We make small household appliances under contract and run our own moulding shop. A retail customer wants a robot vacuum that also mops and empties itself into a dock, so that owners rarely touch dust; we plan 50,000 sets a year.

1. The robot vacuums, damp-mops in the same pass and shines UV-C on the floor. It maps rooms and finds its way in the dark too.
2. It passes under furniture: at most 105 mm high and 370 mm across, bristles not counted.
3. One charge covers 100 m² and lasts 90 minutes at the normal setting. It is full again within 6 hours.
4. Sealed suction is at least 3,500 Pa. It carries at least 0.4 L of dust and 0.3 L of water.
5. It crosses door sills of 20 mm and never drives down stairs.
6. The dock is at most 280 mm wide, 230 mm deep and 400 mm high. It stores at least 2 L of dust, which the owner throws away without a dust cloud.
7. The dock runs on 230 V from a standard C13 appliance cord, with 800 W for emptying.
8. Charging and emptying still work when the robot parks 5 mm off centre.
9. It meets IEC 60335-2-2. The UV-C goes out when the robot is lifted off the floor, without relying on software.
10. Owners can take out whatever collects hair, the filter and the mop cloth without tools.
11. Robot and dock together weigh at most 6.5 kg.
12. This is a mid-price product: cost matters, but it must not feel cheap.
13. Our moulds can have straight slides, but no collapsing or unscrewing cores. Assembly is by hand with screwdrivers. We buy in motors, pumps and filters.

---

**Low body, high sill**

I start with the load on the wheels. I allow 2.7 kg for the robot and 0.45 kg for full dust box and tank, so 3.15 × 9.81 = 31 N, or at most 15.5 N a wheel. With a 66 mm wheel, a 12 mm step gives a lever of √(33² − 21²) = 25.5 mm, so each wheel needs 15.5 × 0.0255 = 0.40 N m. A 20 mm step needs 0.47 N m.

A small 12 V motor stalls at 14 mN m. Two gear stages of 4:1 would give 14 × 16 = 0.22 N m, which fails. Three stages, 64:1, give 0.9 N m before losses, and I count on 0.5 N m at the wheel. The wheel then runs at 78 rpm, or 0.27 m/s.

Torque is therefore not what limits the sill. Grip may be: square on, a 12 mm edge needs a friction of 25.5/21 = 1.2 and a 20 mm edge 2.3, more than rubber gives, so the treads must hook over it. The chassis' underside is at 12 mm and the bumper's lower edge at 13 mm. Raising the body by 11 mm, to 104.5 mm, would still fit under 105 mm, but roller, mop and the side brushes' bristles would all have to hang 11 mm further down. I kept the body low for cleaning, which gives about 12 mm for a step, but 4.7 mm under the side brushes' screws for a sill between caster and wheels. As the bottom cover hangs at 10 mm, the body must rise those 11 mm and the cover's screw heads be sunk; the brush hubs, now at 5.9 mm, must rise 15 mm, and the floor over them must step up by 2 mm to clear them. Wheels and caster must then reach as much further down, roller and mop rise as much further over a sill, and the dock's port, contacts and all above them sit 11 mm higher.

The gearcase itself is the suspension arm, on a pivot 65 mm ahead of the axle, and the wheel can drop 25 mm. A spring strong enough to carry the robot would let the body sink as the tank fills, and the gap at the roller would change. So I choose a weaker one: 0.54 N/mm × 19.9 mm = 10.7 N, which is 10.7 × 39/65 = 6.4 N at the tyre. The wheel carries more than that, so the arm rests on its upper stop and the body height is fixed. The wheel's load puts about 29 N on its 8 × 8 mm sintered bush, or 0.45 MPa.

**What sits where**

A camera is useless in the dark, so a lidar turns in a turret above the deck. That takes the height to 93.5 mm. The turret stands over the roller, ahead of the bin, because its bearing and motor reach down below the bin's top.

The bin is a drawer at the rear, with dust on one side of a partition and water on the other. The dust room is 127 × 90 × 49 mm, which leaves about 0.47 L after filters and corners. The tank is 127 × 56 × 49 mm, about 0.34 L. The battery goes to the front, just behind the caster, to balance them. With a full tank and no mop fitted I estimate only about half a newton on the caster, so the tank is to be filled only for mopping. I prefer that rule to carrying ballast.

The roller is 40 mm across and its strips are 122 mm long. Its frame floats on pivots 57 mm ahead and can rise 6 mm over carpet. The motor stalls at 50 mN m; a gear pair and a toothed belt give 6.25:1, so 0.31 N m before losses against 0.042 N m in normal running. A silicone bellows joins the moving outlet to a fixed plate, so the outlet itself never touches the bin. Two side brushes sweep 5.5 mm beyond the rub strip on each side. They use the same two gear clusters as the wheels.

The mop plate hangs on two hooks, and two springs press it down with 1 N each. A bought pump wets it through a gutter.

**Moving the dust a second time**

Emptying through the robot's floor would be the short way, but the mop lies under the bin. The port therefore goes in the rear wall, and the robot reverses into the dock. A flap held by a light spring keeps the port shut; suction in the dock opens it.

For the dock I choose a disposable bag, because the owner then never tips out loose dust. Side by side, the bag (170 × 129 mm in plan) and the motor's pod (115 mm across) would take at least 244 of the 280 mm of width before walls and riser, and the 1 kg motor would stand at one side. So I put the bag above the motor. Dust goes under the motor, up a riser at the back and forward into the bag.

The chamber is under vacuum. Its lid has about 0.043 m², so every 10 kPa puts 430 N on it. Five deep ribs carry that: each takes 0.35 × 190²/8 = 1,580 N mm on about 120 mm³, or 13 MPa, a third of what ABS bears. The motor's full vacuum has yet to be given. Ten toes that reach into the shell stop the rim from folding inward.

**Making it**

At 50,000 a year nearly everything structural is injection moulded, with walls of about 2 mm, or 2.4 mm in the dock's tower. ABS does for most pieces. The gears are acetal with nylon motor pinions, and most gloss parts are polycarbonate. The dock's lower housing, which holds the mains inlet and relay, is flame-retardant PC-ABS, and the motor's pod flame-retardant polypropylene. Without collapsing cores, a snap barb on a plate needs a window beneath it through which a straight core can form it. The roller guard, mop plate and bag holder show these windows. Contacts, charging pads and the bumper's leaf springs are stamped. Motors, blower, pump, battery, lidar optics, filters and bearings are bought.

Wheel, brush and roller modules are built separately and drop into the chassis from above. The lidar, keys and fan duct hang under the top frame. The leads of lidar and keys have loops so that they can be plugged in with the top held up; six screws then close it. Hose and leads pass the bin in fenced channels. Battery and lamp are reached through a bottom cover with four screws. In the dock the mains cores are sleeved and held in a comb, so that a loose one stays away from the low-voltage side.

**Against the brief**

- Robot size: met, 93.5 mm high, or 104.5 mm once the body is raised, and 335 mm across. The last 0.5 mm must then hold all tolerances, still to be worked out.
- Vacuuming, mopping and UV-C in one pass: met in the layout, as lamp, roller and mop lie one behind the other; the effect is to be tested.
- Finding its way in the dark: to be tested.
- Area and time: to be tested. The battery holds 14.4 × 3.2 = 46 Wh, so 90 minutes allows 31 W on average. Full power takes 65 W and lasts about 43 minutes. At 0.27 m/s a 122 mm strip covers 178 m² in 90 minutes, which leaves room for overlap and turns.
- Recharge: 3.2 Ah at 0.8 A is 4 hours plus the taper; to be tested.
- Suction: to be tested at the roller. The blower is rated 4,000 Pa, which leaves 500 Pa for leaks.
- Dust and water: met, about 0.47 L and 0.34 L. About 0.04 L of the water lies below the valve's bore; if that doesn't count, just under 0.3 L is left and the valve must sit lower.
- Sills of 20 mm: missed. I expect about 12 mm at a step, under 5 mm at a narrow sill. With the body raised the climb is to be tested, as the 0.47 N m it needs is close to the 0.5 N m I count on.
- Stairs: to be tested. The front sensors look down 19 mm ahead of the caster's tread. In reverse: missed. The side sensors lie 18 mm ahead of the axle, so a wheel drops first; two more must look down behind the wheels.
- Dock size: met, 249 mm wide, 204 mm deep over the hinge's heels, or 211 mm with the deeper riser, and 357 mm high, or 368 mm once its port is raised.
- Dust storage: met, with a 2.4 L bag. Without a shutter the 33 mm hole in the bag's card would let dust out as the bag is lifted, so I buy a bag with a rubber flap 36 mm wide. It laps the hole by (36 − 33)/2 = 1.5 mm on each side and springs shut when the suction stops. Throwing the bag away without a cloud is to be tested.
- Mains: met, 230 V through a C14 inlet, with an 800 W motor.
- Parking 5 mm off centre: to be tested, though the geometry allows it. The port's edge then lies 24 mm from the dock's centre and the rubber lip opens to about 26 mm there. The pads still cover the contacts.
- IEC 60335-2-2: to be tested, also for the UV-C that escapes sideways under the raised body.
- UV-C: a hanging wheel opens a switch that cuts the lamp's supply through a transistor, without software. It acts near the end of the 25 mm drop, and not at all when only the nose is raised: missed. The switches must act as the drop begins, and a third at the caster, light enough for its half newton, must cut the same supply; to be tested. On the same signal the controller stops the brushes at once, but lets the wheels run on for 1 s when driving forward, where the cliff sensors look ahead. Otherwise the robot could halt on a sill, as the 126 mm from caster to wheels take 126/270 = 0.47 s. In reverse the wheels stop at once.
- Cleaning without tools: met for roller, caster wheel, filter and cloth; missed for the side brushes, which have one screw each. Their hubs must snap onto the shafts instead; the catch has to be worked out within the 5.8 mm by which hub and shaft overlap, and its grip is to be tested.
- Mass: to be tested. I estimate 2.7 + 2.9 = 5.6 kg.
- Price: not costed. How it feels in the hand is to be tested.
- Moulds and assembly: straight slides are enough. Assembly with screwdrivers alone is missed: tank lid, roller plug and emptying duct are welded ultrasonically, and some pieces are glued or pressed. May the line add an ultrasonic welder, a hand press and glue?

Two more weak spots are mine. Charging contacts 8 mm wide that rise at 20° would be pressed down by only 0.2 mm, which gives about 0.08 N. That is little for nickel, so they are 9 mm wide and rise at 30°. The pads press them down by 2.3 mm, which gives 0.08 × 2.3/0.2 × 9/8 = 1 N, and I would test it first. The riser narrows to just under 13 mm where it enters the chamber, so a lump that leaves the bin, whose outlet is 19.5 mm high, can lodge there. The riser must be 7 mm deeper, and the dock with it, 211 mm.

The model below doesn't have the new lamp switches, the raised body, the snap-on brush hubs, the rear cliff sensors and the deeper riser yet. These five hold up its release, and so do the tests of contacts and bag and the answer on welder, press and glue.

design.py (build123d, millimetres) builds the pieces and their assembly, and ends with product, the parts list, where each made piece names the folder of its shop programs. Its other words: bodies: what moves as one, the first standing still; joins: how the copies of a body hold; joints: a tree, each at 0 in the pose drawn; stops: copies that meet at the end of a range; couples: gears, screws, belts and cables; followers: pushed along until they touch; springs: their two ends; cables: drawn only; order: each copy with the way it comes from, and how far; show: about six seconds of the product at work; bends: pressed aside as the other moves; limbs: a latch, tab or flap that bends as part of its piece; yearly: how many are made in a year; spec: the ratings, loads, sizes and flows of such a product; drives: what moves each axis; tools: tool points with their payload. Part 1 of 5:

FILE: design.py
"""Robot vacuum and mop with its self-emptying dock.

The origin lies on the floor between the wheels. The robot drives toward -x and reverses into the dock at +x; its right side is +y.
Bearings round the robot are in degrees from its nose, positive toward its right side.
"""
import math

from build123d import *


DRAFT, LEAST_DRAFT = 0.7, 0.55
SHUT_OFF = 3.2                                # draft of the edges along which cavity and core shut on each other


def lean(height, draft=DRAFT):
    return abs(height) * math.tan(math.radians(draft))


def polar(radius, angle, centre=(0, 0)):
    return centre[0] + radius * math.cos(math.radians(angle)), centre[1] + radius * math.sin(math.radians(angle))


def rim(radius, bearing):
    return polar(radius, 180 - bearing)


def heading(a, b):
    return math.degrees(math.atan2(b[1] - a[1], b[0] - a[0]))


def swung(point, centre, angle):
    return polar(math.dist(point, centre), heading(centre, point) + angle, centre)


def both(*points):
    """Each point and its twin on the other side."""
    return [(x, side * y) for x, y in points for side in (1, -1)]


def halved(*points):
    """An outline from its right half."""
    return [*points, *((x, -y) for x, y in reversed(points))]


# ---------------------------------------------------------------- moulding and screws
WALL = 2
HEAVY, LARGE, SMALL, TINY = 3.5, 2.9, 2.2, 1.7  # thread-forming screws
PILOT = {HEAVY: 2.8, LARGE: 2.3, SMALL: 1.7, TINY: 1.3}
CLEAR = {LARGE: 3.2, SMALL: 2.5}
BOSS = {HEAVY: 7.2, LARGE: 6, SMALL: 4.8, TINY: 3.6}
GRIP = 0.08                                   # holes for knurled pins and shafts are so much smaller; the knurls are drawn plain
LEAD_IN = 0.3                                 # chamfer at the mouth of a seat
BLEND, RIB_BLEND = 1, 0.6                     # inside corners between walls, and at the roots of ribs and posts
STUB_ROOM = 0.7                               # left for the stub of a sprue by the piece that lies against it
RIDGE, RIDGE_FLANK = 0.4, 30                  # energy directors of the ultrasonic welds; the pieces are drawn standing on them, before they melt

# ---------------------------------------------------------------- robot: skin
R = 165
UNDERSIDE, FLOOR = 12, 14                     # faces of the chassis floor
SEAM = 24                                     # between the lower chamfer and the side wall
CEILING, DECK, DISC_T, DISC_R = 70, 72, 1.5, 149.5
SHOULDER = [(R - 0.6, 69.8), (R - 0.9, 70.5), (R - 1.6, 70.9)]  # edge between side wall and top
CHAMFER_FOOT = (161, 13.5)
BUMPER_END, REAR_START = 23, 28.5             # x of the bumper's ends and of the rear wall's
BUMPER_LIP_R, BUMPER_IN_R, BUMPER_TRAVEL = 154, 161.8, 4
WINDOW_Z, WINDOW_CORNER, WINDOW_PLAY = (34, 57.5), 10, 0.15
RUB_Z, RUB_R = (26, 32), 167.5
SPEAKER_AT, SPEAKER_Z, SPEAKER_D, SPEAKER_PITCH = -119, 46, 30, 5.8
SPEAKER_PANEL = (61.5, 99, 66)                # x from, x to, top
VENT_Y, VENT_Z, VENT_PITCH, VENT_SLOTS = (84, 105), 29.5, 4.4, 6
KEYS, KEY_D, KEY_TRAVEL, KEY_PLAY = both((-93, 12)), 16, 0.3, 0.2
BEZEL, BEZEL_TOP = (-106, -80, -26, 26), 74.8
PINHOLE, PINHOLE_D = (-88.5, 0), 1.5          # shows the keys' light
LIDAR = (-22, 0)
TURRET_R, TURRET_TOP, TURRET_GAP, POST_BLEND = 35, 93.5, (75, 86.8), 2
HEAD_R, HEAD_TOP, HEAD_TURN, LENS_X, LENS_Z = 29, 89.5, 6, 6.3, 80
BIN_HALF, BIN_RIM_R = 76, 156                 # the bin's part of the rear wall
LATCH_TOP, LATCH_TRAVEL = 73.5, 3

# ---------------------------------------------------------------- robot: chassis
FRONT_WALL_R, FRONT_WALL_TOP = 155.5, 66.3
RISER_R, LEDGE = 146, 15.3                    # the floor steps up to let the bumper's strips pass under it
TOWERS, TOWER_TOP = both((-128, 52), (8, 138), (104.5, 112.5)), 62
SPINE_Y, SPINE_TOP = (79.4, 81.7), 34         # ribs between the roller's well and the wheels'
BAY_WALL_X = (54, 132)
FENCE = (15, 42, 76.3, 79)                    # keeps hose and leads off the bin, in a channel beside each wheel's hood
ROLLER_WELL = (-47.5, 9.3)
BATTERY_BAY, BATTERY_ROOF = (-114.4, -71.8, -38.5, 38.5), 52.5
BATTERY, CELL_D = (36.8, 68, 36.8), 18.4      # 4 cells 18650
BATTERY_X, BATTERY_SOCKET, ANTENNA = sum(BATTERY_BAY[:2]) / 2, (-86, -77, 18, 26), (-100, 88)
LAMP_X, LAMP_HALF, LAMP_ROOF, LAMP_TOP, LAMP_D = -58, 52, 19.5, 21.1, 4
LAMP_SOCKET, LAMP_SCREW, LAMP_PINS = (LAMP_X, 48), (LAMP_X, 56), [(-1.25, 0), (1.25, 0)]
COVER_SCREWS = both((-108, 45), (-70, 46))
SIDE_CLIFFS, CLIFF_EAR, CLIFF_SEAT = both((-18, 135)), 12.5, 21
FRONT_CLIFF_R, FRONT_CLIFF_AT = 148.6, 12.5   # on the ledge, 19 ahead of the caster's tread; the robot stops within 13
FRONT_GAP, FRONT_SEAT = 44, 36                # the front wall is cut down to the seat between these bearings
FRONT_SENSORS, FRONT_SENSOR_R = (20, 41, -20, -41), 147  # bearings of the obstacle sensors, and the radius of their screws
STRIP_SCREWS, STRIP_SCREW_R = (7, 70), 158    # bearings of the screws in the bumper's strips
DECK_SPRUE, BEZEL_SPRUE = (-100, 0), (-84, 0)  # both under the keys' bezel
TAB_X, TAB_HALF, TAB_T, WINDOW_TAB = -159.8, 2.5, 2.4, (2, 12)  # tabs inside the nose, through which bumper and window are fed
BUMPER_GUIDE, GUIDE_T, GUIDE_Z = -154, 2.4, (28, 34)  # a tongue at the nose slides and swings in a notch of the front wall
BUMPER_PEG, BUMPER_PEG_D, BUMPER_SWING = (-14, 151.2), 3.6, 0.75  # struck on one flank, the bumper swings on the other flank's peg
LEAF_AT, LEAF_T, LEAF_HALF, LEAF_Z, LEAF_SEAT, LEAF_SCREW_R = 28, 0.4, 45.5, (25, 32), 35, 148
GATE_X, GATE_Y, GATE_EAR, GATE_SEAT = -122, 84, 10, 40  # light gates, wide apart to tell left from right
GATE_BOSSES, GATE_BOSS_WEB = both((GATE_X, GATE_Y - GATE_EAR)), 20.5  # cored from both ends, which keeps the core pins short
VANE_Z, VANE_TRIP = (43.5, 49), 1.5           # the bumper's vanes break the beam after this travel
PAD_SCREW, PAD_AIM, PAD_T, PAD_W, PAD_L = (121, 88), (147, 24), 0.4, 12, 72
MAIN_BOARD, MAIN_BOARD_Z, MAIN_SCREWS = (-131, -69, -68, 68), 56.5, both((-78, 31), (-108, 31))
SENSOR_BOARD, SENSOR_BOARD_Z, SENSOR_SCREWS = (-150, -127, -40, 40), 38, both((-133, 11))
KEY_BOARD, KEY_BOARD_Z, KEY_SCREWS = (-105.5, -80.5, -29, 29), 63.3, both((-93, 24.5))
BOARD_T, KEY_BOARD_T = 1.6, 1.2
HUNG_SENSORS, HUNG_SEAT = [((-20, 139), 80), ((121, 88.5), 150), ((121, -88.5), -150)], 62  # wall sensor and docking receivers: screw, bearing

# ---------------------------------------------------------------- gearboxes
GEAR_SHIFT, GEAR_BACKLASH = 0.3, 0.2          # in modules
PINION, WHEEL_TEETH, BRUSH_TEETH = 12, 48, 40
FINE, COARSE = 0.5, 0.6                       # modules
STAGE = FINE * (PINION + WHEEL_TEETH) / 2
LAYER_A, LAYER_B, LAYER_C = (3, 6), (7, 10.5), (11.2, 15.7)  # heights over the motor's face
PINION_Z = (2.5, 6.5)                         # pressed on until it is flush with the shaft's end
CASE_WALL, CASE_DEPTH = 1.8, 16.2
GEAR_PIN, GEAR_PIN_L, IDLER_PIN_L, PIN_SEAT, PIN_FLOOR = 2, 18, 16, 2.05, 1  # the pins lie in blind holes of case and cover
SHAFT_D, SHAFT_FLATS = 8, 6.5
SWELL_PLAY = 0.3                              # of the brush's shaft in its nylon cover, which swells in the damp
CAN_D, CAN_SCREWS, CAN_BOSS = 24.4, 8.5, 6.4  # motors of the 300 and 370 sizes

# ---------------------------------------------------------------- wheel modules
WHEEL_D, WHEEL_W, TYRE_T, TREADS = 66, 17, 4.5, 24
AXLE = (0, WHEEL_D / 2)
ARM_Y, ARM_SLOPE = 105, 10                    # the arm's outer face; its gears rise toward the front
ARM_PIVOT, ARM_PIN, ARM_DROP = (-65, 24), 4, 22
ARM_STUD, ARM_STUD_D, ARM_STUD_TOP = (-53, 62.5), 6, 5.8
ARM_SCREWS = [(18.6, 0), (-26, -16.8), (-20, 17.2)]
WHEEL_MOTOR_L = 30.8
HOOD, HOOD_TOP = (-72.8, 37, 82, 127), 69.3
HOOD_SCREWS = [(-75.3, 111), (28, 129.5), (39.5, 88)]
HOOD_NIBS = [(HOOD[0] - 2.4, HOOD[0] - 0.1, 90, 96), (HOOD[1] + 0.1, HOOD[1] + 2.4, 105, 111), (-4, 2, HOOD[3] + 0.1, HOOD[3] + 2.4)]
SPRING_Y, SPRING_D, SPRING_WIRE, SPRING_HOOK = 96, 6, 0.8, (18, 60)
SPRING_PIN, SPRING_NECK, SPRING_PIN_Z, HOOD_PIN_L = 3, 2, (-1, 11), 20  # the hooks, 4.4 inside, go round steel pins
DROPPED_STUD = swung(ARM_STUD, ARM_PIVOT, -ARM_DROP)
DROP_SWITCH, DROP_SEAT, SWITCH_HOLES = (DROPPED_STUD[0] + ARM_STUD_D / 2 + 6.1, 112.4), 60.3, 6.5  # the stud presses it at the end of the drop
CASTER, CASTER_TRAIL, CASTER_D, CASTER_W = (-131, 0), 5, 20, 12
CASTER_ROOF, CASTER_BOSS_TOP, CASTER_STEM = 24.5, 33, 4

# ---------------------------------------------------------------- side brushes
BRUSH, BRUSH_LINE, BRUSH_TOP = (-90, 98), 72.5, 37.5  # axis, heading from motor to brush, the motor's face
BRUSH_CASE_SCREWS = [(16.4, 0), (-38, 16.5), (-38, -16.5)]
BRUSH_EARS = [(23.5, 0), (-24, -19.5), (-24, 19.5)]
BRUSH_MOTOR_L, BRUSH_ARMS, BRUSH_ARM_TURN, BRUSH_HUB_Z = 16, 2, 90, 6.5
BRUSH_R = 75                                  # sweeps 5.5 beyond the rub strip
BRUSH_POSES = (27, 81)

# ---------------------------------------------------------------- roller
ROLLER, ROLLER_R = (-20, 20), 20
ROLLER_Y, CORE_D, CORE_GROOVE = (-56.8, 71.7), 23, 0.8
STRIP_TWIST, BLADE_FOOT, BRISTLE_FOOT = 35, 5, 3.2
PEG, PEG_LAND, PEG_L, PEG_SOCKET, ROLLER_TILT = 5.1, 4.2, 7, 5.3, 11  # the peg's pointed end lets the roller swing out downward
FRAME_Y, FRAME_R, FRAME_FOOT = (-61, 78.4), 21.5, 8
FRAME_PIVOT, FRAME_PIN, FRAME_LIFT = (-77, 26), 3, 6
FRAME_SAG, SAG_STOP_X = 1.5, -49              # the frame's weight presses the roller on the floor, and bends blades and bristles by up to 1.5
SADDLE_Y, PIVOT_CAP_SCREW = (65.4, 70), (FRAME_PIVOT[0], 75)
OUTLET_Y, OUTLET_Z, OUTLET_X, OUTLET_BEAD = (-10, 50), (22.2, 40), 8, (1.5, 0.6)
INLET, INLET_PLATE, INLET_PLATE_X = (-8, 48, 22.2, 44), (-25, 65, FLOOR, 50), (11.1, 13.1)  # y from, y to, z from, z to
BELLOWS, BELLOWS_X, BELLOWS_T = (-19, 59, 14.5, 51), 3.8, 0.6
GUARD_T, GUARD_HOOKS, GUARD_MOUTH = 2.2, (-28, 77), 17
SCRAPER_L, SCRAPER_T, STUD_D = 124, 1.2, 2.5  # rubber studs are pulled through holes of this size
SCRAPER_STUDS = [(-0.6, sum(ROLLER_Y) / 2 + k * 28) for k in range(-2, 3)]
BELT_PITCH, BELT_W, BELT_Z = 2, 6, 10.5
SMALL_PULLEY, LARGE_PULLEY, IDLER_TEETH = 16, 30, 40
IDLER = polar(31.7, 140, ROLLER)
ROLLER_MOTOR = polar(FINE * (PINION + IDLER_TEETH) / 2, 200, IDLER)
ROLLER_CASE_DEPTH, ROLLER_MOTOR_L, ROLLER_SHAFT = 14.5, 37.8, 2.3
ROLLER_CASE_SCREWS = [polar(14, 25, ROLLER), polar(14.2, 100, IDLER), polar(15, 250, ROLLER_MOTOR)]
ROLLER_CASE_EARS = [(-24, 46.5), (-2, 39.5)]
ROLLER_MOTOR_SCREWS = [polar(8, a, ROLLER_MOTOR) for a in (110, 290)]

# ---------------------------------------------------------------- lidar
LIDAR_BASE_Z, LIDAR_BELT_Z, LIDAR_DISC_Z = 55, 61, 65
LIDAR_BEARING = (20, 32, 7)                   # 6804
LIDAR_MOTOR, LIDAR_MOTOR_L = polar(45, 140, LIDAR), 12.3
LIDAR_MOTOR_SCREWS = [polar(CAN_SCREWS, a, LIDAR_MOTOR) for a in (50, 230)]
LIDAR_PULLEYS, LIDAR_CORD = (51, 8.5), 1.5    # diameters at the cord's middle
LIDAR_SCREWS = [(3, 38), (3, -38), (-50, -34), (-33, 46)]
GUARD_EARS, GUARD_EAR_R, GUARD_EAR_Z, GUARD_EAR_T = (76, 192, 281), 41, 61.4, 2.6
FINDER_SCREWS = [(20.5, 0), (-20.5, 0)]

# ---------------------------------------------------------------- bin, fan and mop
BIN_X, BIN_R, BIN_FLAT, BIN_TOP, BIN_WALL = 15, 152, 146, 65, 1.8
PARTITION_Y, COVER_X = -17, 133
FILTER_X, FILTER_Y = (36, 106), (53, 57, 68)  # mesh and foam, then the pleats
SIDE_PORT = (48, 94, 51, 62.5)                # x from, x to, z from, z to
BIN_HINGE, BIN_LUGS, BIN_LID_OPEN = (12.2, 66), (12, 64), 271.7
BIN_LID_Z, BIN_LID_T, LID_FOAM = 66, 1.8, 1.5
LID_HOOK_Y, LID_HOOK_Z = 33, 53.3
THUMB_ROOM = (112, -22)                       # x at which the bin's corner is cut away under the lid, and the angle
PORT_Z, PORT_HALF = (21.5, 52), 19            # the emptying tunnel
FLAP_HINGE, FLAP_OPEN, FLAP_HALF = (148.6, 48.3), 80, 15.5
INLET_FLAP_Z, INLET_FLAP_OPEN, INLET_FLAP_STUDS = 46.5, 70, [(y, 50) for y in (0, 20, 40)]
TANK_LID_Z = BIN_TOP + RIDGE
LATCH_SPRING_X, LATCH_PLATE_Z = 153, 62
VALVE, VALVE_D, FILLER = (-45, 22.5), 7, (105, -46)  # y, z of the tank's valve; x, y of its filler
VALVE_NOSE, SOCKET_BORE, VALVE_LEAD_IN = 4, 3.6, 0.6  # the socket squeezes the valve's silicone nose all round
FAN, FAN_R, FAN_Z = (68.5, 112.2), 30, (25, 45)
DUCT_FLOOR, DUCT_TOP, DUCT_MOUTH, DUCT_SCREWS = 47.1, 69, 77.6, [(53, 88), (89, 88)]
PUMP, PUMP_SEAT = (70, -106), 21
PUMP_SCREWS = [(PUMP[0], PUMP[1] + s * 15) for s in (1, -1)]
NOZZLE, SOCKET_SCREW, SOCKET_SEAT = (101, -89), (10.8, -54.5), 24
MOP_R, MOP_X, MOP_HALF, MOP_Z = 140, (44, 130), 102, 4
MOP_HOOKS, MOP_CATCH, MOP_RIBS = both((87, 86)), 17.5, (60, 116)
MOP_DROP, MOP_RISE, MOP_SPRINGS, MOP_SEAT = 1.5, 2, both((87, 60)), 0.8  # the plate floats on two springs
MOP_SPRING = (5.5, 0.4, UNDERSIDE + MOP_SEAT - MOP_Z - WALL)  # outside, wire, fitted
TAPE, TAPE_T = (-8, 8, -55, 55), 0.75         # hook and loop, one pair under each row of ribs

# ---------------------------------------------------------------- dock: skin
DOCK_X, DOCK_HALF, FACET, DOCK_CORNER = (137.5, 329), 123.5, 45, 6
DOCK_DRAFT, DOCK_DATUM = 0.55, 230            # the tower has these sizes at this height and widens upward
DOCK_FOOT, DOCK_FLOOR = 2, 4.5
BAND_Z, BAND_TAB = (132, 140), (21, 5.5)
SHELL_TOP, LID_TOP, DOCK_WALL = 349, 357, 2.4
HOLLOW_X, HOLLOW_R = 177, 287                 # the hollow front that takes the robot
PANEL_SEAM, FASCIA_Z = 190.4, 73
TARGETS, TARGET_W, TARGET_Z = (-60, 0, 60), 30, (76, 111)
GRILLE, GRILLE_COUNT, GRILLE_PITCH, GRILLE_D = (235.6, 96.7), (18, 11), 4.5, 3

# ---------------------------------------------------------------- dock: inside
DOCK_TOWERS, DOCK_TOWER_TOP = both((205, 95), (290, 88)), 78
DOCK_FEET = both((192, 80), (308, 66))
TONGUE_X, TONGUE_HALF = 140.5, 42
CONTACT_Y, CONTACT_X, CONTACT_SCREW, CONTACT_T, CONTACT_SEAT = 30, 145, 198, 0.6, 7
CONTACT_BOSS_END = 0.6                        # over the floor that the dock stands on
PORT_LIP_X, DUCT_X, DUCT_HALF, DUCT_TONGUE, RISER_X = 168.5, 181.5, 24, 1.5, (302, 322.5)
CHAMBER_FLOOR, RISER_GAP, RISER_FOAM = 198, 2.1, 3
DOCK_MOTOR, DOCK_FAN_R, DOCK_FAN_Z = (242, 0), 52, (160, 192)
POD_Z, POD_EARS, POD_EAR_R, POD_EAR_T = (72, 188), (50, 130, 230, 310), 64, 3
POD_SCREWS = [polar(POD_EAR_R, a, DOCK_MOTOR) for a in POD_EARS]
INLET_Z, INLET_TOP, INLET_FLANGE_HALF, SPOUT_D, INLET_SCREWS = 292, 318, 34.3, 34, both((290, 31), (319, 31))
HOLDER_X, CARD_X, CARD_HALF, CARD_DROP = 299, (294.4, 296.9), 35, 30  # face of the bag's holder; the bag's card collar
BAG = (162, 291, -85, 85, 216, 335)
LID_HINGE, LID_KNUCKLE, LID_PIN, LID_OPEN = (333.8, 353), (35, 55), 3, 100
LID_RIB_PITCH, LID_TOE, LID_TOE_PLAY = 35, 1.5, 0.3  # the lid's toes reach so far into the shell, and prop its rim against the vacuum
DOCK_BOARD, DOCK_BOARD_SCREWS = (216, 280, 32, 80), [(220, 36), (276, 36), (220, 76), (276, 76)]
DOCK_SEAT, RELAY_SEAT = 11, 14                # tops of the bosses under board and supply, and under the relay
SUPPLY, RELAY, RELAY_PITCH, RELAY_BASE = (242, -52), (246, -95.5), 47.6, 3
SUPPLY_SCREWS, RELAY_SCREWS = [(SUPPLY[0] + s * 36, SUPPLY[1]) for s in (1, -1)], [(RELAY[0] + s * RELAY_PITCH / 2, RELAY[1]) for s in (1, -1)]
BEACONS = both((182, 98))
MAINS_INLET, INLET_PANEL = (-52, 50), 2       # y, z
MAINS_D, COMB_X, COMB_TOP = 3, 286, 62        # sleeved mains cores, and the comb that grips them
MOTOR_PLUG, MOTOR_PLUG_HOLE = (306, -62), (-4.5, 4.5, -11, 11)
INDICATOR, BAG_SENSOR, GROMMET = (152, 140), (315, 0), (274, 106)  # x, z and twice x, y
BAG_SENSOR_SEAT = INLET_TOP + 5               # on the bag's inlet, facing the grip of the bag's card


# ================================================================ sketches and features
ADD, CUT, KEEP = Mode.ADD, Mode.SUBTRACT, Mode.INTERSECT
WIDE = 2 * R                                                    # for cuts that run right across
UP = (Align.CENTER, Align.CENTER, Align.MIN)
FRONT = Plane.YZ                                                # sketch x, y = y, z; heights along +x
SIDE = Plane(origin=(0, 0, 0), x_dir=(1, 0, 0), z_dir=(0, -1, 0))  # sketch x, y = x, z; heights along -y


def rect(x0, x1, y0, y1, r=0):
    with BuildSketch(mode=Mode.PRIVATE) as s:
        with Locations(((x0 + x1) / 2, (y0 + y1) / 2)):
            RectangleRounded(abs(x1 - x0), abs(y1 - y0), r) if r else Rectangle(abs(x1 - x0), abs(y1 - y0))
    return s.sketch


def framed(opening, grow, r=0):
    x0, x1, y0, y1 = opening
    return rect(x0 - grow, x1 + grow, y0 - grow, y1 + grow, r)


def discs(points, d):
    with BuildSketch(mode=Mode.PRIVATE) as s:
        with Locations(*points):
            Circle(d / 2)
    return s.sketch


def poly(points, r=0):
    if sum(a[0] * b[1] - a[1] * b[0] for a, b in zip(points, [*points[1:], points[0]])) < 0:
        points = points[::-1]
    with BuildSketch(mode=Mode.PRIVATE) as s:
        Polygon(*points, align=None)
        if r:
            fillet(s.vertices(), r)
    return s.sketch


def wrap(circles, grow=0):
    """The outline of a band stretched round circles (centre, radius), listed anticlockwise."""
    circles = [(c, r + grow) for c, r in circles]
    pairs = list(zip(circles, circles[1:] + circles[:1]))
    ways = [heading(a, b) - math.degrees(math.acos((ra - rb) / math.dist(a, b))) for (a, ra), (b, rb) in pairs]
    edges = []
    for k, ((a, ra), (b, rb)) in enumerate(pairs):
        before, way = ways[k - 1], ways[k]
        edges += [Edge.make_three_point_arc(polar(ra, before, a), polar(ra, before + (way - before) % 360 / 2, a), polar(ra, way, a)),
                  Edge.make_line(polar(ra, way, a), polar(rb, way, b))]
    return Sketch([Face(Wire(edges))])


def pad(sketch, z0, z1, draft=DRAFT, mode=ADD, on=Plane.XY):
    """Extrudes a sketch that has its full size at height z0 and narrows by the draft toward z1."""
    solids = []
    for face in sketch.faces():
        face = on.offset(z0) * face
        way = on.z_dir * (z1 - z0)
        if face.normal_at().dot(way) < 0:
            face = -face
        solids.append(Solid.extrude_taper(face, way, draft) if draft else Solid.extrude(face, way))
    add(solids, mode=mode)


def pocket(sketch, z0, z1, draft=DRAFT, on=Plane.XY):
    pad(sketch, z0, z1, draft, CUT, on)


def slab(sketch, z0, z1, mode=ADD, on=Plane.XY):
    """A straight extrusion, for sheet, thin walls and bought parts."""
    pad(sketch, z0, z1, 0, mode, on)


def window(sketch, z0, z1, on=Plane.XY):
    pad(sketch, z0, z1, 0, CUT, on)


def holes(points, d, z0, z1, on=Plane.XY):
    window(discs(points, d), z0, z1, on)


def lead_ins(points, d, mouth, way, on=Plane.XY):
    """Chamfers holes that open at the height mouth and run in along way."""
    pocket(discs(points, d + 2 * LEAD_IN), mouth, mouth + way * LEAD_IN, 45, on)


def bosses(points, screw, root, top, floor=None, on=Plane.XY):
    """Screw bosses from root to top, with pilot holes cored down to floor."""
    pad(discs(points, BOSS[screw] + 2 * lean(top - root)), root, top, on=on)
    floor = root if floor is None else floor
    deep = abs(top - floor) > 3 * screw
    pocket(discs(points, PILOT[screw] + 0.1 * deep), top, floor, LEAST_DRAFT * deep, on)


def turned(profile, spans=None, mode=ADD, at=(0, 0)):
    """Revolves (radius, z) points about the upright through at: all round, or over spans of bearings. A third number rounds that corner."""
    solids = []
    for start, end in spans or [(0, 360)]:
        points = [(*polar(r, 180 - end, at), z) for r, z, *_ in profile]
        face = Face(Wire.make_polygon(points))
        for corner, (r, z, *rounded) in zip(points, profile):
            if rounded:
                face = face.fillet_2d(*rounded, [face.vertices().sort_by_distance(corner)[0]])
        solids.append(Solid.revolve(face, end - start, Axis((*at, 0), (0, 0, 1))))
    add(solids, mode=mode)


def level(shape, z, on=Plane.XY):
    """The edges that lie at the height z."""
    return shape.edges().filter_by(lambda edge: all(abs(on.to_local_coords(edge @ u).Z - z) < 0.001 for u in (0, 0.3, 0.7)))


def hollow(sketch, z0, z1, radius=BLEND, draft=DRAFT, on=Plane.XY):
    """A pocket whose floor is rounded into its walls."""
    with BuildPart(mode=Mode.PRIVATE) as room:
        pad(sketch, z0, z1, draft, on=on)
        fillet(level(room, z1, on), radius)
    add(room.part, mode=CUT)


def rooted(sketch, z0, z1, radius=RIB_BLEND, draft=DRAFT):
    """A rib or post whose root is rounded into the face at z0."""
    bounds, under = sketch.bounding_box(), z0 - math.copysign(1, z1 - z0)
    plate = framed((bounds.min.X, bounds.max.X, bounds.min.Y, bounds.max.Y), 3 * radius)
    with BuildPart(mode=Mode.PRIVATE) as rib:
        slab(plate, under, z0)
        rims = level(rib, z0)
        pad(sketch, z0, z1, draft)
        fillet([edge for edge in level(rib, z0) if all(edge.distance_to(outer) > radius for outer in rims)], radius)
        window(plate, under, z0)
    add(rib.part)


def sides(start, end):
    return [(start, end), (-end, -start)]


def double_flat(d, across):
    with BuildSketch(mode=Mode.PRIVATE) as s:
        Circle(d / 2)
        Rectangle(d, across, mode=KEEP)
    return s.sketch


def lug(outline, y0, y1, waist):
    """An upright lug with an outline in x, z, whose flanks have draft both ways from the height waist."""
    bounds = outline.bounding_box()
    with BuildPart(mode=Mode.PRIVATE) as p:
        for end in (bounds.min.Y - 1, bounds.max.Y + 1):
            pad(rect(bounds.min.X - 1, bounds.max.X + 1, y0, y1), waist, end)
        slab(outline, -WIDE, WIDE, KEEP, SIDE)
    add(p.part)


def other_hand(part, about=Plane.XZ):
    with BuildPart() as p:
        add(mirror(part, about, mode=Mode.PRIVATE))
    return p.part


def gear(teeth, module):
    """Involute outline, 20 degrees, with a tooth on +x. Pinions are shifted out and wheels in by the same amount."""
    shift = GEAR_SHIFT if teeth == PINION else -GEAR_SHIFT
    pitch, pressure = module * teeth / 2, math.radians(20)
    base, tip, root = pitch * math.cos(pressure), pitch + module * (1 + shift), pitch - module * (1.25 - shift)
    roll = lambda a: math.tan(a) - a
    thick = module * (math.pi / 2 + 2 * shift * math.tan(pressure) - GEAR_BACKLASH / 2)
    half = lambda r: math.degrees(thick / 2 / pitch + roll(pressure) - roll(math.acos(min(base / r, 1))))
    start = max(base, root)
    flank, step, edges = [start, start + (tip - start) * 0.4, tip], 360 / teeth, []
    for k in range(teeth):
        rise, fall = ([polar(r, k * step + way * half(r)) for r in flank] for way in (-1, 1))
        foot, heel, onward = (polar(root, k * step + a) for a in (-half(start), half(start), step - half(start)))
        edges += [Edge.make_three_point_arc(*rise), Edge.make_line(rise[2], fall[2]), Edge.make_three_point_arc(*fall[::-1]), Edge.make_line(heel, onward)]
        if start > root:
            edges += [Edge.make_line(foot, rise[0]), Edge.make_line(fall[0], heel)]
    return Sketch([Face(Wire(edges))])


def meshed(driver, driver_turn, driver_teeth, follower, follower_teeth):
    """The angle at which a follower's teeth stand between its driver's."""
    line = heading(driver, follower)
    return line + 180 + (180 + (line - driver_turn) * driver_teeth) / follower_teeth


# ================================================================ chassis and covers
def beyond(x, z0, z1, way, draft=DRAFT):
    """Side view of all that lies beyond x, on the side way, of a face that leans back with height."""
    return poly([(x, z0), (x - way * lean(z1 - z0, draft), z1), (x + way * WIDE, z1), (x + way * WIDE, z0)])


def end_cut(x, z0, z1, way, draft=DRAFT):
    window(beyond(x, z0, z1, way, draft), -WIDE, WIDE, SIDE)


def brush_frame(side):
    """The side brush's gearbox: origin on the brush's axis at the motor's face, z downward."""
    return Plane((BRUSH[0], side * BRUSH[1], BRUSH_TOP), polar(1, side * BRUSH_LINE), (0, 0, -1))


def brush_screws(side):
    return [tuple(brush_frame(side).from_local_coords((x, side * y)))[:2] for x, y in BRUSH_EARS[:2]]


def pad_frame(side):
    """A charging pad: origin under its screw, y toward its bent-up tag."""
    screw, aim = ((x, side * y) for x, y in (PAD_SCREW, PAD_AIM))
    return Plane((*screw, UNDERSIDE - PAD_T), polar(1, heading(aim, screw) - 90), (0, 0, 1))


def cliff_places():
    """The front right and left sensors, then the two beside the wheels."""
    front = [Pos(*rim(FRONT_CLIFF_R, side * FRONT_CLIFF_AT), LEDGE + WALL - FLOOR) * Rot(0, 0, side * (90 - FRONT_CLIFF_AT)) for side in (1, -1)]
    return front + [Pos(x, y) for x, y in SIDE_CLIFFS]


SKIRT_START, BAY_MOUTH = REAR_START - 0.5, BIN_HALF + 0.5  # x of the rear skirt's ends, and y of the bin's way out, at their feet


def bay_mouth(grow=0):
    """The bin's way out through the rear skirt, seen from behind."""
    return poly([(side * (BAY_MOUTH + grow + lean(z - FLOOR, SHUT_OFF)), z) for side, z in ((1, FLOOR), (1, SEAM), (-1, SEAM), (-1, FLOOR))])


def chassis_rear():
    with BuildPart() as p:
        turned([(0, UNDERSIDE), (158, UNDERSIDE), CHAMFER_FOOT, (R, SEAM), (R - 2.3, SEAM), (159.4, FLOOR + 1), (157, FLOOR), (0, FLOOR)])
        end_cut(SKIRT_START, UNDERSIDE, SEAM, -1, SHUT_OFF)
        window(bay_mouth(), BAY_WALL_X[1], WIDE, FRONT)
    return p.part


def make_chassis():
    x0, x1, y0, y1 = BATTERY_BAY
    with BuildPart() as p:
        turned([(0, UNDERSIDE), (RISER_R - 0.2, UNDERSIDE), (RISER_R, LEDGE), (FRONT_WALL_R, LEDGE), (FRONT_WALL_R - 0.5, FRONT_WALL_TOP), (FRONT_WALL_R - 2, FRONT_WALL_TOP),
                (FRONT_WALL_R - 2.5, LEDGE + WALL, BLEND), (RISER_R - WALL, LEDGE + WALL), (RISER_R - WALL - 0.2, FLOOR, BLEND), (0, FLOOR)])
        end_cut(REAR_START + WALL, UNDERSIDE, FRONT_WALL_TOP, 1)
        pocket(poly([(0, 0), rim(WIDE, FRONT_GAP), rim(WIDE, -FRONT_GAP)]), FRONT_WALL_TOP, FRONT_SEAT)
        add(chassis_rear())
        for side in (1, -1):
            pad(rect(REAR_START + 0.2, REAR_START + 2.4, side * 141, side * 157.5), FLOOR - 0.5, SEAM)  # closes the step to the rear wall
            pad(rect(HOOD[0] + 12, FENCE[0] - 2, *(side * y for y in SPINE_Y)), FLOOR, SPINE_TOP)
            pad(rect(*FENCE[:2], *(side * y for y in FENCE[2:])), FLOOR, CEILING - 0.1)
            for nib in HOOD_NIBS:  # guide the wheel's hood onto its screw holes
                pad(rect(*nib[:2], *(side * y for y in nib[2:])), FLOOR, FLOOR + 2, 15)
            rooted(rect(*BAY_WALL_X, side * (SPINE_Y[0] - 0.5), side * (SPINE_Y[1] + 0.2)), FLOOR, CEILING - 0.1)
            slab(rect(BIN_X + 5, BAY_WALL_X[1] - 5, side * (BIN_HALF - 0.2), side * (SPINE_Y[0] + 0.1)), FLOOR, FLOOR + 2)  # the bin's guides
        pocket(rect(BAY_WALL_X[0] - 1, SIDE_PORT[1] + 6, BIN_HALF, SPINE_Y[1] + 1), CEILING, DUCT_FLOOR - 2)  # for the fan's duct
        pad(rect(BIN_X - 2, BIN_X + 0.2, -BIN_HALF + 6, INLET_PLATE[0] - 1), FLOOR, VALVE[1] + 8)  # the bin's stop, which carries the water socket
        pocket(rect(BIN_X - 3, BIN_X + 1, VALVE[0] - 3.2, VALVE[0] + 3.2), VALVE[1] + 8, VALVE[1] - 3)
        pocket(rect(BIN_X - 0.8, BIN_X + 1, VALVE[0] - 5.4, VALVE[0] + 5.4), VALVE[1] + 8, VALVE[1] - 5.2)  # for the valve's flange
        for y, way in zip(INLET_PLATE[:2], (-1, 1)):  # grooved posts for the inlet plate
            pad(rect(ROLLER_WELL[1], BIN_X + 0.2, y - way * 4, y + way * 2.4), FLOOR, VALVE[1] + 8)
            pocket(rect(INLET_PLATE_X[0] - 0.3, INLET_PLATE_X[1] + 0.3, y - way * 5, y + way * 0.4), VALVE[1] + 8, FLOOR)
        x, z = swung((SAG_STOP_X, ROLLER[1]), FRAME_PIVOT, -FRAME_SAG)  # lower stop of the roller frame
        pad(rect(x - 2.1, x + 0.1, SADDLE_Y[0] - 4.4, SADDLE_Y[0]), FLOOR, z)

        # wells that open downward: battery, lamp, caster, screw towers
        rooted(rect(*BATTERY_BAY, 4), FLOOR, BATTERY_ROOF)
        rooted(rect(LAMP_X - 8, LAMP_X + 8, -LAMP_HALF - WALL, LAMP_HALF + WALL, 3), FLOOR, LAMP_TOP)
        slab(discs([CASTER], 36.6), UNDERSIDE, LEDGE)
        pad(discs([CASTER], 36.6), LEDGE, CASTER_ROOF + WALL)
        pad(discs([CASTER], 8.4), CASTER_ROOF, CASTER_BOSS_TOP)
        rooted(discs(TOWERS, 11.4), FLOOR, TOWER_TOP)
        hollow(rect(x0 + WALL, x1 - WALL, y0 + WALL, y1 - WALL, 2), UNDERSIDE, BATTERY_ROOF - WALL)
        hollow(rect(LAMP_X - 6, LAMP_X + 6, -LAMP_HALF, LAMP_HALF, 1), UNDERSIDE, LAMP_ROOF, RIB_BLEND)
        hollow(discs([CASTER], 32.6), UNDERSIDE, CASTER_ROOF)
        pocket(discs(TOWERS, 7.6), UNDERSIDE, TOWER_TOP - WALL)
        holes([CASTER], CASTER_STEM + 0.2, CASTER_ROOF, CASTER_BOSS_TOP)
        holes(TOWERS, CLEAR[LARGE], TOWER_TOP - WALL, TOWER_TOP)
        slab(discs(TOWERS, 9.8), TOWER_TOP, TOWER_TOP + 1.5)  # collars that centre the top frame's bosses
        pocket(discs(TOWERS, BOSS[LARGE] + 1.3), TOWER_TOP + 1.5, TOWER_TOP, 20)
        for side in (1, -1):  # ribs that hold the battery
            slab(rect(x0 + 1.5, x1 - 1.5, side * 14, side * 15.4), BATTERY_ROOF - WALL, UNDERSIDE + BATTERY[2] + 0.05)
            pad(rect((x0 + x1) / 2 - 1.2, (x0 + x1) / 2 + 1.2, side * (BATTERY[1] / 2 + 0.02), side * (y1 - 1)), BATTERY_ROOF - WALL, UNDERSIDE + 6)
        window(rect(*BATTERY_SOCKET), BATTERY_ROOF - WALL, BATTERY_ROOF)
        holes([LAMP_SOCKET], 5, LAMP_ROOF, LAMP_TOP)

        # seats of the modules
        bosses(MAIN_SCREWS, SMALL, BATTERY_ROOF, MAIN_BOARD_Z, BATTERY_ROOF - WALL)
        bosses(SENSOR_SCREWS, SMALL, CASTER_ROOF + WALL, SENSOR_BOARD_Z)
        for place in cliff_places():
            x, y, up = (place * Pos(CLIFF_EAR, 0)).position
            window(Pos(0, 0, -up) * place * rect(-8.1, 8.1, -4.1, 4.1, 1), FLOOR + up, FLOOR + up + BLEND)  # keeps the blend off the sensor's seat
            bosses([(x, y)], SMALL, FLOOR + up, CLIFF_SEAT + up)
            window(Pos(0, 0, -up) * place * rect(-6, 6, -2.5, 2.5, 1), UNDERSIDE + up, FLOOR + up)
        bosses([rim(FRONT_SENSOR_R, b) for b in FRONT_SENSORS], SMALL, LEDGE + WALL, FRONT_SEAT)
        bosses(GATE_BOSSES, SMALL, FLOOR, GATE_SEAT, GATE_BOSS_WEB + WALL)
        pocket(discs(GATE_BOSSES, 2.8), UNDERSIDE, GATE_BOSS_WEB)
        bosses([LAMP_SCREW], SMALL, FLOOR, LAMP_TOP)
        bosses(PUMP_SCREWS, SMALL, FLOOR, PUMP_SEAT)
        bosses([SOCKET_SCREW], SMALL, FLOOR, SOCKET_SEAT, FLOOR + 3.6)
        bosses(brush_screws(1) + brush_screws(-1), LARGE, FLOOR, BRUSH_TOP - WALL, LEDGE + WALL)
        turned([(RISER_R - 0.2, UNDERSIDE), (RISER_R, LEDGE), (R, LEDGE), (R, UNDERSIDE)], sides(50, 60), CUT)
        bosses([rim(LEAF_SCREW_R, s * LEAF_AT) for s in (1, -1)], SMALL, LEDGE + 1, LEAF_SEAT, LEDGE + WALL)
        saddle_top = FRAME_PIVOT[1] + FRAME_PIN / 2 + 0.1
        bosses(both(PIVOT_CAP_SCREW), SMALL, FLOOR, saddle_top)
        for side in (1, -1):
            y = [side * v for v in SADDLE_Y]
            pad(rect(FRAME_PIVOT[0] - 3.8, FRAME_PIVOT[0] + 3.8, y[0], y[0] + side * 3.6), FLOOR, saddle_top)
            window(rect(FRAME_PIVOT[0] - 1.6, FRAME_PIVOT[0] + 1.6, *y), FRAME_PIVOT[1] - FRAME_PIN / 2, saddle_top)
        pad(discs([*COVER_SCREWS, *both(PAD_SCREW)], BOSS[SMALL] + 0.2), FLOOR, FLOOR + 5.3)
        holes(COVER_SCREWS, PILOT[SMALL], UNDERSIDE, FLOOR + 4)
        holes(both(PAD_SCREW), PILOT[SMALL], UNDERSIDE, FLOOR + 5.3)
        turned([(15.5, FLOOR - 1), (19, FLOOR - 1), (19, FLOOR), (17.5, FLOOR, BLEND), (17.4, FLOOR + 5), (15.6, FLOOR + 5), (15.5, FLOOR)], at=FAN)  # holds the fan's rubber cup

        # openings in the floor
        window(rect(*ROLLER_WELL, -SPINE_Y[0] + 0.1, SPINE_Y[0] - 0.1, 2), UNDERSIDE, FLOOR)
        for side in (1, -1):
            window(rect(HOOD[0] + 15, HOOD[1] - 1.8, side * (HOOD[2] + 1.8), side * (HOOD[3] - 1.8), 2), UNDERSIDE, FLOOR)
            window(pad_frame(side).location * Pos(0, 0, PAD_T - UNDERSIDE) * rect(-4, 4, 6, 9), UNDERSIDE, FLOOR)
        holes(both(*HOOD_SCREWS), CLEAR[LARGE], UNDERSIDE, FLOOR)
        holes(both(BRUSH), 14, UNDERSIDE, FLOOR)
        holes([NOZZLE], 5, UNDERSIDE, FLOOR)
        holes(MOP_SPRINGS, MOP_SPRING[0] + 0.7, UNDERSIDE, UNDERSIDE + MOP_SEAT)
        for x, y in MOP_HOOKS:
            way = math.copysign(1, y)
            window(rect(x - 4.3, x + 4.3, y - 1.7, y + 1.7), UNDERSIDE, FLOOR)
            pad(rect(x - 6, x + 6, y + way * 1.7, y + way * 3.7), FLOOR, MOP_CATCH)  # the mop's hook catches on this

        # front wall: gaps for the bumper's tongue, screws, leaves and pegs, and for the wall sensor
        pocket(rect(-WIDE, BUMPER_GUIDE + 2, -GUIDE_T / 2 - 0.2, GUIDE_T / 2 + 0.2), FRONT_SEAT, GUIDE_Z[0] - 0.5)
        (x, y), bearing = HUNG_SENSORS[0]
        pocket(rect(x - 12, x + 8, y + 8, WIDE), FRONT_WALL_TOP, 44)
        for side in (1, -1):
            pocket(rect(-WIDE, -148.3, side * 14, side * 25), FRONT_WALL_TOP, LEDGE)
            x, y = rim(STRIP_SCREW_R, side * STRIP_SCREWS[1])
            pocket(rect(x - 5, x + 5 + BUMPER_TRAVEL, y - side * 5.8, side * WIDE), FRONT_WALL_TOP, LEDGE)
            pocket(rect(x - 5.1, x + 5, y - side * 10, y), FRONT_WALL_TOP, LEDGE + WALL)  # the gap goes right through the wall
            pocket(Rot(0, 0, -side * LEAF_AT) * rect(-WIDE, -FRONT_WALL_R + 4, -6.5, 6.5), FRONT_WALL_TOP, LEAF_SEAT - 3)
            (x, y), r = BUMPER_PEG, BUMPER_PEG_D / 2
            pocket(rect(x - r - 1, x + r + BUMPER_TRAVEL + 1, side * (y - 1), side * WIDE), FRONT_WALL_TOP, LEDGE + WALL)
            window(rect(x - r, x + r + BUMPER_TRAVEL, side * (y - r - 2.1), side * WIDE), LEDGE, LEDGE + WALL)
    return p.part


def make_bottom_cover():
    with BuildPart() as p:
        slab(rect(BATTERY_BAY[0] + 0.5, LAMP_X + 9, -LAMP_HALF - 4, LAMP_HALF + 4, 6), UNDERSIDE - WALL, UNDERSIDE)
        window(rect(LAMP_X - 4, LAMP_X + 4, -LAMP_HALF + 10, LAMP_HALF - 10, 2), UNDERSIDE - WALL, UNDERSIDE)
        holes(COVER_SCREWS, CLEAR[SMALL], UNDERSIDE - WALL, UNDERSIDE)
    return p.part


def skin(depth):
    """The outermost layer of the side wall."""
    with BuildPart(mode=Mode.PRIVATE) as p:
        turned([(R - depth, SEAM), (R + 5, SEAM), (R + 5, SHOULDER[0][1]), (SHOULDER[0][0] - depth, SHOULDER[0][1])])
    return p.part


def engrave(sketch, depth, start, end, on):
    with BuildPart(mode=Mode.PRIVATE) as cutter:
        slab(sketch, start, end, on=on)
        add(skin(depth), mode=KEEP)
    add(cutter.part, mode=CUT)


def top_frame_front():
    with BuildPart() as p:
        turned([(0, DECK), (DISC_R - 0.1, DECK), (DISC_R, FRONT_WALL_TOP + WALL), (FRONT_WALL_R - 0.5, FRONT_WALL_TOP + WALL), (FRONT_WALL_R - 0.5, FRONT_WALL_TOP),
                (DISC_R - WALL, FRONT_WALL_TOP), (DISC_R - WALL - 0.1, CEILING), (0, CEILING)])
        end_cut(REAR_START + WALL, FRONT_WALL_TOP, DECK, 1)
    return p.part


def top_frame_outside():
    """All that lies within the top frame's rear wall."""
    with BuildPart() as p:
        turned([(0, SEAM), (R, SEAM), *SHOULDER, (DISC_R + 0.5, DECK), (0, DECK)])
        end_cut(REAR_START, SEAM, DECK, -1)
    return p.part


def speaker_holes():
    x = rim(R, SPEAKER_AT)[0]
    across = SPEAKER_PITCH * abs(math.sin(math.radians(SPEAKER_AT)))
    return [(x + (k - (4 - abs(row)) / 2) * across, SPEAKER_Z + row * SPEAKER_PITCH * 0.92) for row in range(-2, 3) for k in range(5 - abs(row))]


def vent_slots():
    with BuildPart(mode=Mode.PRIVATE) as p:
        for side in (1, -1):
            for k in range(VENT_SLOTS):
                pad(rect(side * VENT_Y[0], side * VENT_Y[1], VENT_Z + k * VENT_PITCH - 0.1, VENT_Z + k * VENT_PITCH + 2.6), 144, 121, on=FRONT)
    return p.part


END_FACE_Y = 159.8                            # inner edge of the rear wall's end faces, at the seam


def under_front():
    """Seen from ahead: the room between the rear wall's end faces, which widen toward the deck."""
    return poly([(side * (END_FACE_Y - lean(z - SEAM, SHUT_OFF)), z) for side, z in ((1, SEAM), (1, FRONT_WALL_TOP), (-1, FRONT_WALL_TOP), (-1, SEAM))])

def make_top_frame():
    with BuildPart() as p:
        add(top_frame_outside())
        turned([(0, SEAM), (R - 2.4, SEAM), (R - 2.9, 67.5), (161, 68.9), (BIN_RIM_R, CEILING), (0, CEILING)], mode=CUT)
        add(top_frame_front())
        with BuildPart(mode=Mode.PRIVATE) as returns:  # turned-in ends of the two rear walls, and the speaker's seat
            for side in (1, -1):
                pad(rect(REAR_START, REAR_START + 2.4, side * (DISC_R - 4), side * R), CEILING, FRONT_WALL_TOP, LEAST_DRAFT)  # closes the step to the front ledge
                slab(rect(side * 154.5, side * R, SEAM, CEILING) - under_front(), REAR_START, REAR_START + 2, on=FRONT)
            end_cut(REAR_START, SEAM, DECK, -1)
            for side in (1, -1):
                pad(rect(REAR_START + 0.7, REAR_START + 3.2, side * 153.5, side * R), CEILING, SEAM, LEAST_DRAFT)
                pad(rect(BAY_WALL_X[1] + 3, R, side * (BIN_HALF + 0.2), side * (BIN_HALF + 3)), CEILING, SEAM, LEAST_DRAFT)
            pad(Rot(0, 0, -SPEAKER_AT) * rect(-R - 2, -R + 4.2, -16, 16), CEILING, SEAM + 5, LEAST_DRAFT)
            turned([(0, SEAM), (R - 1, SEAM), (R - 1.7, CEILING), (0, CEILING)], mode=KEEP)
        add(returns.part)
        with BuildPart(mode=Mode.PRIVATE) as bay:  # the bin's share of the rear wall
            pad(rect(BAY_WALL_X[1], WIDE, -BIN_HALF - 0.75, BIN_HALF + 0.75), SEAM, DECK, LEAST_DRAFT)
            turned([(0, CEILING), (BIN_RIM_R, CEILING), (BIN_RIM_R, DECK), (0, DECK)], mode=CUT)
        add(bay.part, mode=CUT)

        x0, x1, top = SPEAKER_PANEL
        engrave(rect(x0, x1, SEAM - 5, top, 4), 0.3, 100, WIDE, SIDE)
        engrave(rect(x0 - 0.4, x1 + 0.4, SEAM - 6, top + 0.4, 4.4) - rect(x0 + 0.5, x1 - 0.5, SEAM - 7, top - 0.5, 3.5), 0.85, 100, WIDE, SIDE)  # seam
        with BuildSketch(mode=Mode.PRIVATE) as ring:
            with Locations((rim(R, SPEAKER_AT)[0], SPEAKER_Z)):
                Ellipse(SPEAKER_D / 2 * abs(math.sin(math.radians(SPEAKER_AT))), SPEAKER_D / 2)
        engrave(ring.sketch, 0.7, 100, WIDE, SIDE)
        holes(speaker_holes(), 2, 128, WIDE, SIDE)
        for side in (1, -1):
            y0, y1 = (side * y for y in VENT_Y)
            engrave(rect(y0 - side * 2.5, y1 + side * 3, VENT_Z - 2.5, VENT_Z + VENT_SLOTS * VENT_PITCH + 0.5, 3), 0.3, 100, WIDE, FRONT)
        add(vent_slots(), mode=CUT)

        holes([LIDAR], 2 * TURRET_R + 1.8, CEILING, DECK)
        holes([PINHOLE], PINHOLE_D + 1, CEILING, DECK)
        holes(KEYS, KEY_D + 0.5, CEILING, DECK)
        pocket(discs([BEZEL_SPRUE], 4), DECK, DECK - STUB_ROOM, 20)
        bosses(TOWERS, LARGE, CEILING, TOWER_TOP, CEILING + 0.6)
        bosses(LIDAR_SCREWS, LARGE, CEILING, LIDAR_BASE_Z + WALL)
        bosses([polar(GUARD_EAR_R, a, LIDAR) for a in GUARD_EARS], SMALL, CEILING, GUARD_EAR_Z + GUARD_EAR_T)
        bosses(KEY_SCREWS, SMALL, CEILING, KEY_BOARD_Z + KEY_BOARD_T, CEILING + 0.6)
        bosses(DUCT_SCREWS, SMALL, CEILING, DUCT_FLOOR + 1.8, CEILING - 3)
        bosses([at for at, bearing in HUNG_SENSORS], SMALL, CEILING, HUNG_SEAT)
        slab(rect(LATCH_SPRING_X, LATCH_SPRING_X + WALL, -7, 7), CEILING - 1.9, CEILING)  # catch for the bin's latch
        stop = swung(ROLLER, FRAME_PIVOT, FRAME_LIFT)  # upper stop of the roller frame
        pad(rect(stop[0] - 5, stop[0] + 5, 64, 66.2), CEILING, stop[1] + FRAME_R + WALL)
        pad(rect(INLET_PLATE_X[0] - 0.1, INLET_PLATE_X[1] + 0.1, 24, 50), CEILING, INLET_PLATE[3] + 0.1)  # holds the inlet plate down
        for x in (-68, 22, 112):  # ribs that stiffen the deck
            slab(rect(x - 0.7, x + 0.7, -72 if x > 0 else -60, 72 if x > 0 else 60), CEILING - (0.6 if x > 0 else 3), CEILING)
    return p.part


def make_top_disc():
    with BuildPart() as p:
        with BuildSketch(Plane.XY.offset(DECK)):
            Circle(DISC_R)
            with Locations(LIDAR):
                Circle(TURRET_R + 0.9, mode=CUT)
            add(offset(rect(*BEZEL, 8), 0.15, mode=Mode.PRIVATE), mode=CUT)
        extrude(amount=DISC_T)
    return p.part


def make_key_bezel():
    with BuildPart() as p:
        slab(rect(*BEZEL, 8), DECK, BEZEL_TOP)
        chamfer(p.edges().group_by(Axis.Z)[-1], 0.8)
        holes(KEYS, KEY_D + 0.5, DECK, BEZEL_TOP)
        holes([PINHOLE], PINHOLE_D, DECK, BEZEL_TOP)
        pocket(discs([DECK_SPRUE], 8), DECK, DECK + STUB_ROOM, 20)
    return p.part


def make_key():
    r, stem, collar = KEY_D / 2, KEY_BOARD_Z + KEY_BOARD_T + TACT_H, CEILING - KEY_PLAY
    with BuildPart() as p:
        turned([(0, stem), (1.5, stem), (1.6, BEZEL_TOP - 1.6), (r - 1.6, BEZEL_TOP - 1.6), (r - 1.5, collar - 1.2), (r + 1.2, collar - 1.2), (r + 1.2, collar), (r, collar),
                (r - 0.1, BEZEL_TOP - 0.3), (r - 0.4, BEZEL_TOP), (0, BEZEL_TOP)])
    return p.part


# ================================================================ bumper
def window_room(play):
    """The window's seat in the bumper, or with play the window itself."""
    (z0, z1), inner = WINDOW_Z, R - 2.15
    with BuildPart(mode=Mode.PRIVATE) as p:
        if play:
            turned([(inner + 0.02, z0 + play), (R - 0.13, z0 + play), (R - 0.44, z1 - play), (inner + 0.27, z1 - play)], [(-95, 95)])
        else:
            turned([(inner, z0), (R + 1, z0 - 0.3), (R + 1, z1 + 0.3), (inner + 0.25, z1)], [(-95, 95)])
        with BuildSketch(mode=Mode.PRIVATE) as side:
            Polygon((-WIDE, z0 - 2), (-play, z0 - 2), (-play - 0.3, z1 + 0.1 - play), (-WIDE, z1 + 1.8 - play), align=None)
            fillet(side.vertices().group_by(Axis.X)[-2], WINDOW_CORNER)
        slab(side.sketch, -WIDE, WIDE, KEEP, SIDE)
    return p.part


def front_ports():
    """Behind the window, for the docking receivers and the four obstacle sensors."""
    with BuildPart(mode=Mode.PRIVATE) as p:
        for y, half in [(0, 24), *((rim(BUMPER_IN_R, bearing)[1], 12) for bearing in FRONT_SENSORS)]:
            pad(rect(y - half, y + half, WINDOW_Z[0] + 4, WINDOW_Z[1] - 3, 2), -R, -95, on=FRONT)
    return p.part


def side_port():
    """Behind the window, for the wall sensor."""
    with BuildPart(mode=Mode.PRIVATE) as p:
        slab(rect(-32, -14, WINDOW_Z[0] + 10, WINDOW_Z[1] - 3, 2), -155, -WIDE, on=SIDE)
    return p.part


def tab_slot(mode=CUT):
    """Behind the window, for its tab."""
    pad(rect(WINDOW_TAB[0] - 0.5, WINDOW_TAB[1] + 0.5, WINDOW_Z[0] - STUB_ROOM, WINDOW_Z[0] + TAB_T + 0.4), TAB_X, 2 - R, mode=mode, on=FRONT)


def make_bumper():
    with BuildPart() as p:
        turned([(BUMPER_IN_R, SEAM), (R - 0.3, SEAM), (R, SEAM + 0.3), *SHOULDER, (BUMPER_LIP_R + 0.5, DECK), (BUMPER_LIP_R, DECK - 0.5), (BUMPER_LIP_R, 68.55), (BUMPER_IN_R - 0.5, 68.35, BLEND)], [(-100, 100)])
        end_cut(BUMPER_END, SEAM, DECK, 1)
        add(window_room(0), mode=CUT)
        turned([(R - 0.8, RUB_Z[0]), (R + 1, RUB_Z[0] - 0.2), (R + 1, RUB_Z[1] + 0.2), (R - 0.8, RUB_Z[1])], [(-90, 90)], CUT)
        add(front_ports(), mode=CUT)
        add(side_port(), mode=CUT)
        tab_slot()
        slab(rect(-BUMPER_IN_R - 0.5, TAB_X, -TAB_HALF, TAB_HALF), SEAM, SEAM + TAB_T)
        for side in (1, -1):
            for bearing in STRIP_SCREWS:
                x, y = rim(STRIP_SCREW_R, side * bearing)
                with BuildPart(mode=Mode.PRIVATE) as block:
                    pad(rect(y - 2.3, y + 2.3, SEAM - 1, SEAM + 6.7), x - 17, x + 2.4, on=FRONT)
                    slab(discs([(0, 0)], 2 * BUMPER_IN_R + 1), SEAM, SEAM + 7, KEEP)
                add(block.part)
                holes([(x, y)], PILOT[SMALL], SEAM, SEAM + 5.4)
            root = -math.sqrt((BUMPER_IN_R + 0.2) ** 2 - (GATE_Y - 1) ** 2)
            pad(rect(side * GATE_Y - 1, side * GATE_Y + 1, *VANE_Z), root, GATE_X - VANE_TRIP, on=FRONT)  # vane
        pad(rect(-GUIDE_T / 2, GUIDE_T / 2, *GUIDE_Z), -BUMPER_IN_R - 0.2, BUMPER_GUIDE + 3, on=FRONT)  # tongue
    return p.part


def make_bumper_window():
    with BuildPart() as p:
        add(window_room(WINDOW_PLAY))
        pad(rect(1.5 - R, TAB_X, *WINDOW_TAB), WINDOW_Z[0] + WINDOW_PLAY, WINDOW_Z[0] + WINDOW_PLAY + TAB_T)
    return p.part


def make_rub_strip():
    z0, z1 = RUB_Z
    with BuildPart() as p:
        turned([(R - 0.8, z0 + 0.05), (RUB_R - 0.8, z0 + 0.05), (RUB_R, z0 + 0.9), (RUB_R, z1 - 1.4), (RUB_R - 1.2, z1 - 0.05), (R - 0.8, z1 - 0.05)], [(-89.9, 89.9)])
    return p.part


STRIP_FOOT = 13


def strip_outside():
    with BuildPart() as p:
        turned([(0, STRIP_FOOT), (160, STRIP_FOOT), CHAMFER_FOOT, (R - 0.1, SEAM - 0.3), (R - 0.4, SEAM), (0, SEAM)])
    return p.part


def make_right_bumper_strip():
    screws, flange = [rim(STRIP_SCREW_R, b) for b in STRIP_SCREWS], STRIP_FOOT + WALL
    with BuildPart() as p:
        add(strip_outside())
        turned([(0, flange), (159.8, flange), (R - 2.2, SEAM), (0, SEAM)], mode=CUT)
        holes([(0, 0)], 2 * (RISER_R + BUMPER_TRAVEL), STRIP_FOOT, flange)
        pocket(rect(-WIDE, WIDE, -WIDE, 0.2), SEAM, STRIP_FOOT)
        pocket(rect(BUMPER_END, WIDE, -WIDE, WIDE), SEAM, STRIP_FOOT)
        window(rect(-153.8, 0, -1, 14), STRIP_FOOT, flange)  # clears the caster's well
        y = rim(FRONT_CLIFF_R, FRONT_CLIFF_AT)[1]
        window(discs([(0, 0)], 2 * (FRONT_CLIFF_R + 2.5 + BUMPER_TRAVEL)) & rect(-WIDE, 0, y - 7.5, y + 9), STRIP_FOOT, flange)  # clears the cliff sensor's view
        slab(discs([BUMPER_PEG], BUMPER_PEG_D), flange, LEDGE + WALL + 0.5)
        pad(discs(screws, 7), flange, SEAM)
        pocket(discs(screws, 4.8), STRIP_FOOT, SEAM - 1.8)
        holes(screws, CLEAR[SMALL], SEAM - WALL, SEAM)
    return p.part


def make_left_bumper_strip():
    return other_hand(make_right_bumper_strip())


def folded(start, way, legs, radius, t):
    """The side view of a strip: its underside starts at start, heads along way and runs through legs of (straight, then bend in degrees)."""
    under, over, at = [], [], start
    for straight, bend in legs:
        end = polar(straight, way, at)
        under.append(Edge.make_line(at, end))
        over.append(Edge.make_line(polar(t, way + 90, at), polar(t, way + 90, end)))
        at = end
        if bend:
            centre = polar(radius + t, way + 90, at) if bend > 0 else polar(radius, way - 90, at)
            for edges, point in ((under, at), (over, polar(t, way + 90, at))):
                edges.append(Edge.make_three_point_arc(point, swung(point, centre, bend / 2), swung(point, centre, bend)))
            at, way = swung(at, centre, bend), way + bend
    ends = [Edge.make_line(under[0] @ 0, over[0] @ 0), Edge.make_line(under[-1] @ 1, over[-1] @ 1)]
    return Sketch([Face(Wire(under + over + ends))])


LEAF_BEND_R, LEAF_TAB_W, LEAF_TAB_BACK = 2.4, 10, 4
LEAF_TAB = FRONT_WALL_R + 0.1 - LEAF_SCREW_R - LEAF_BEND_R  # from the screw to the bend
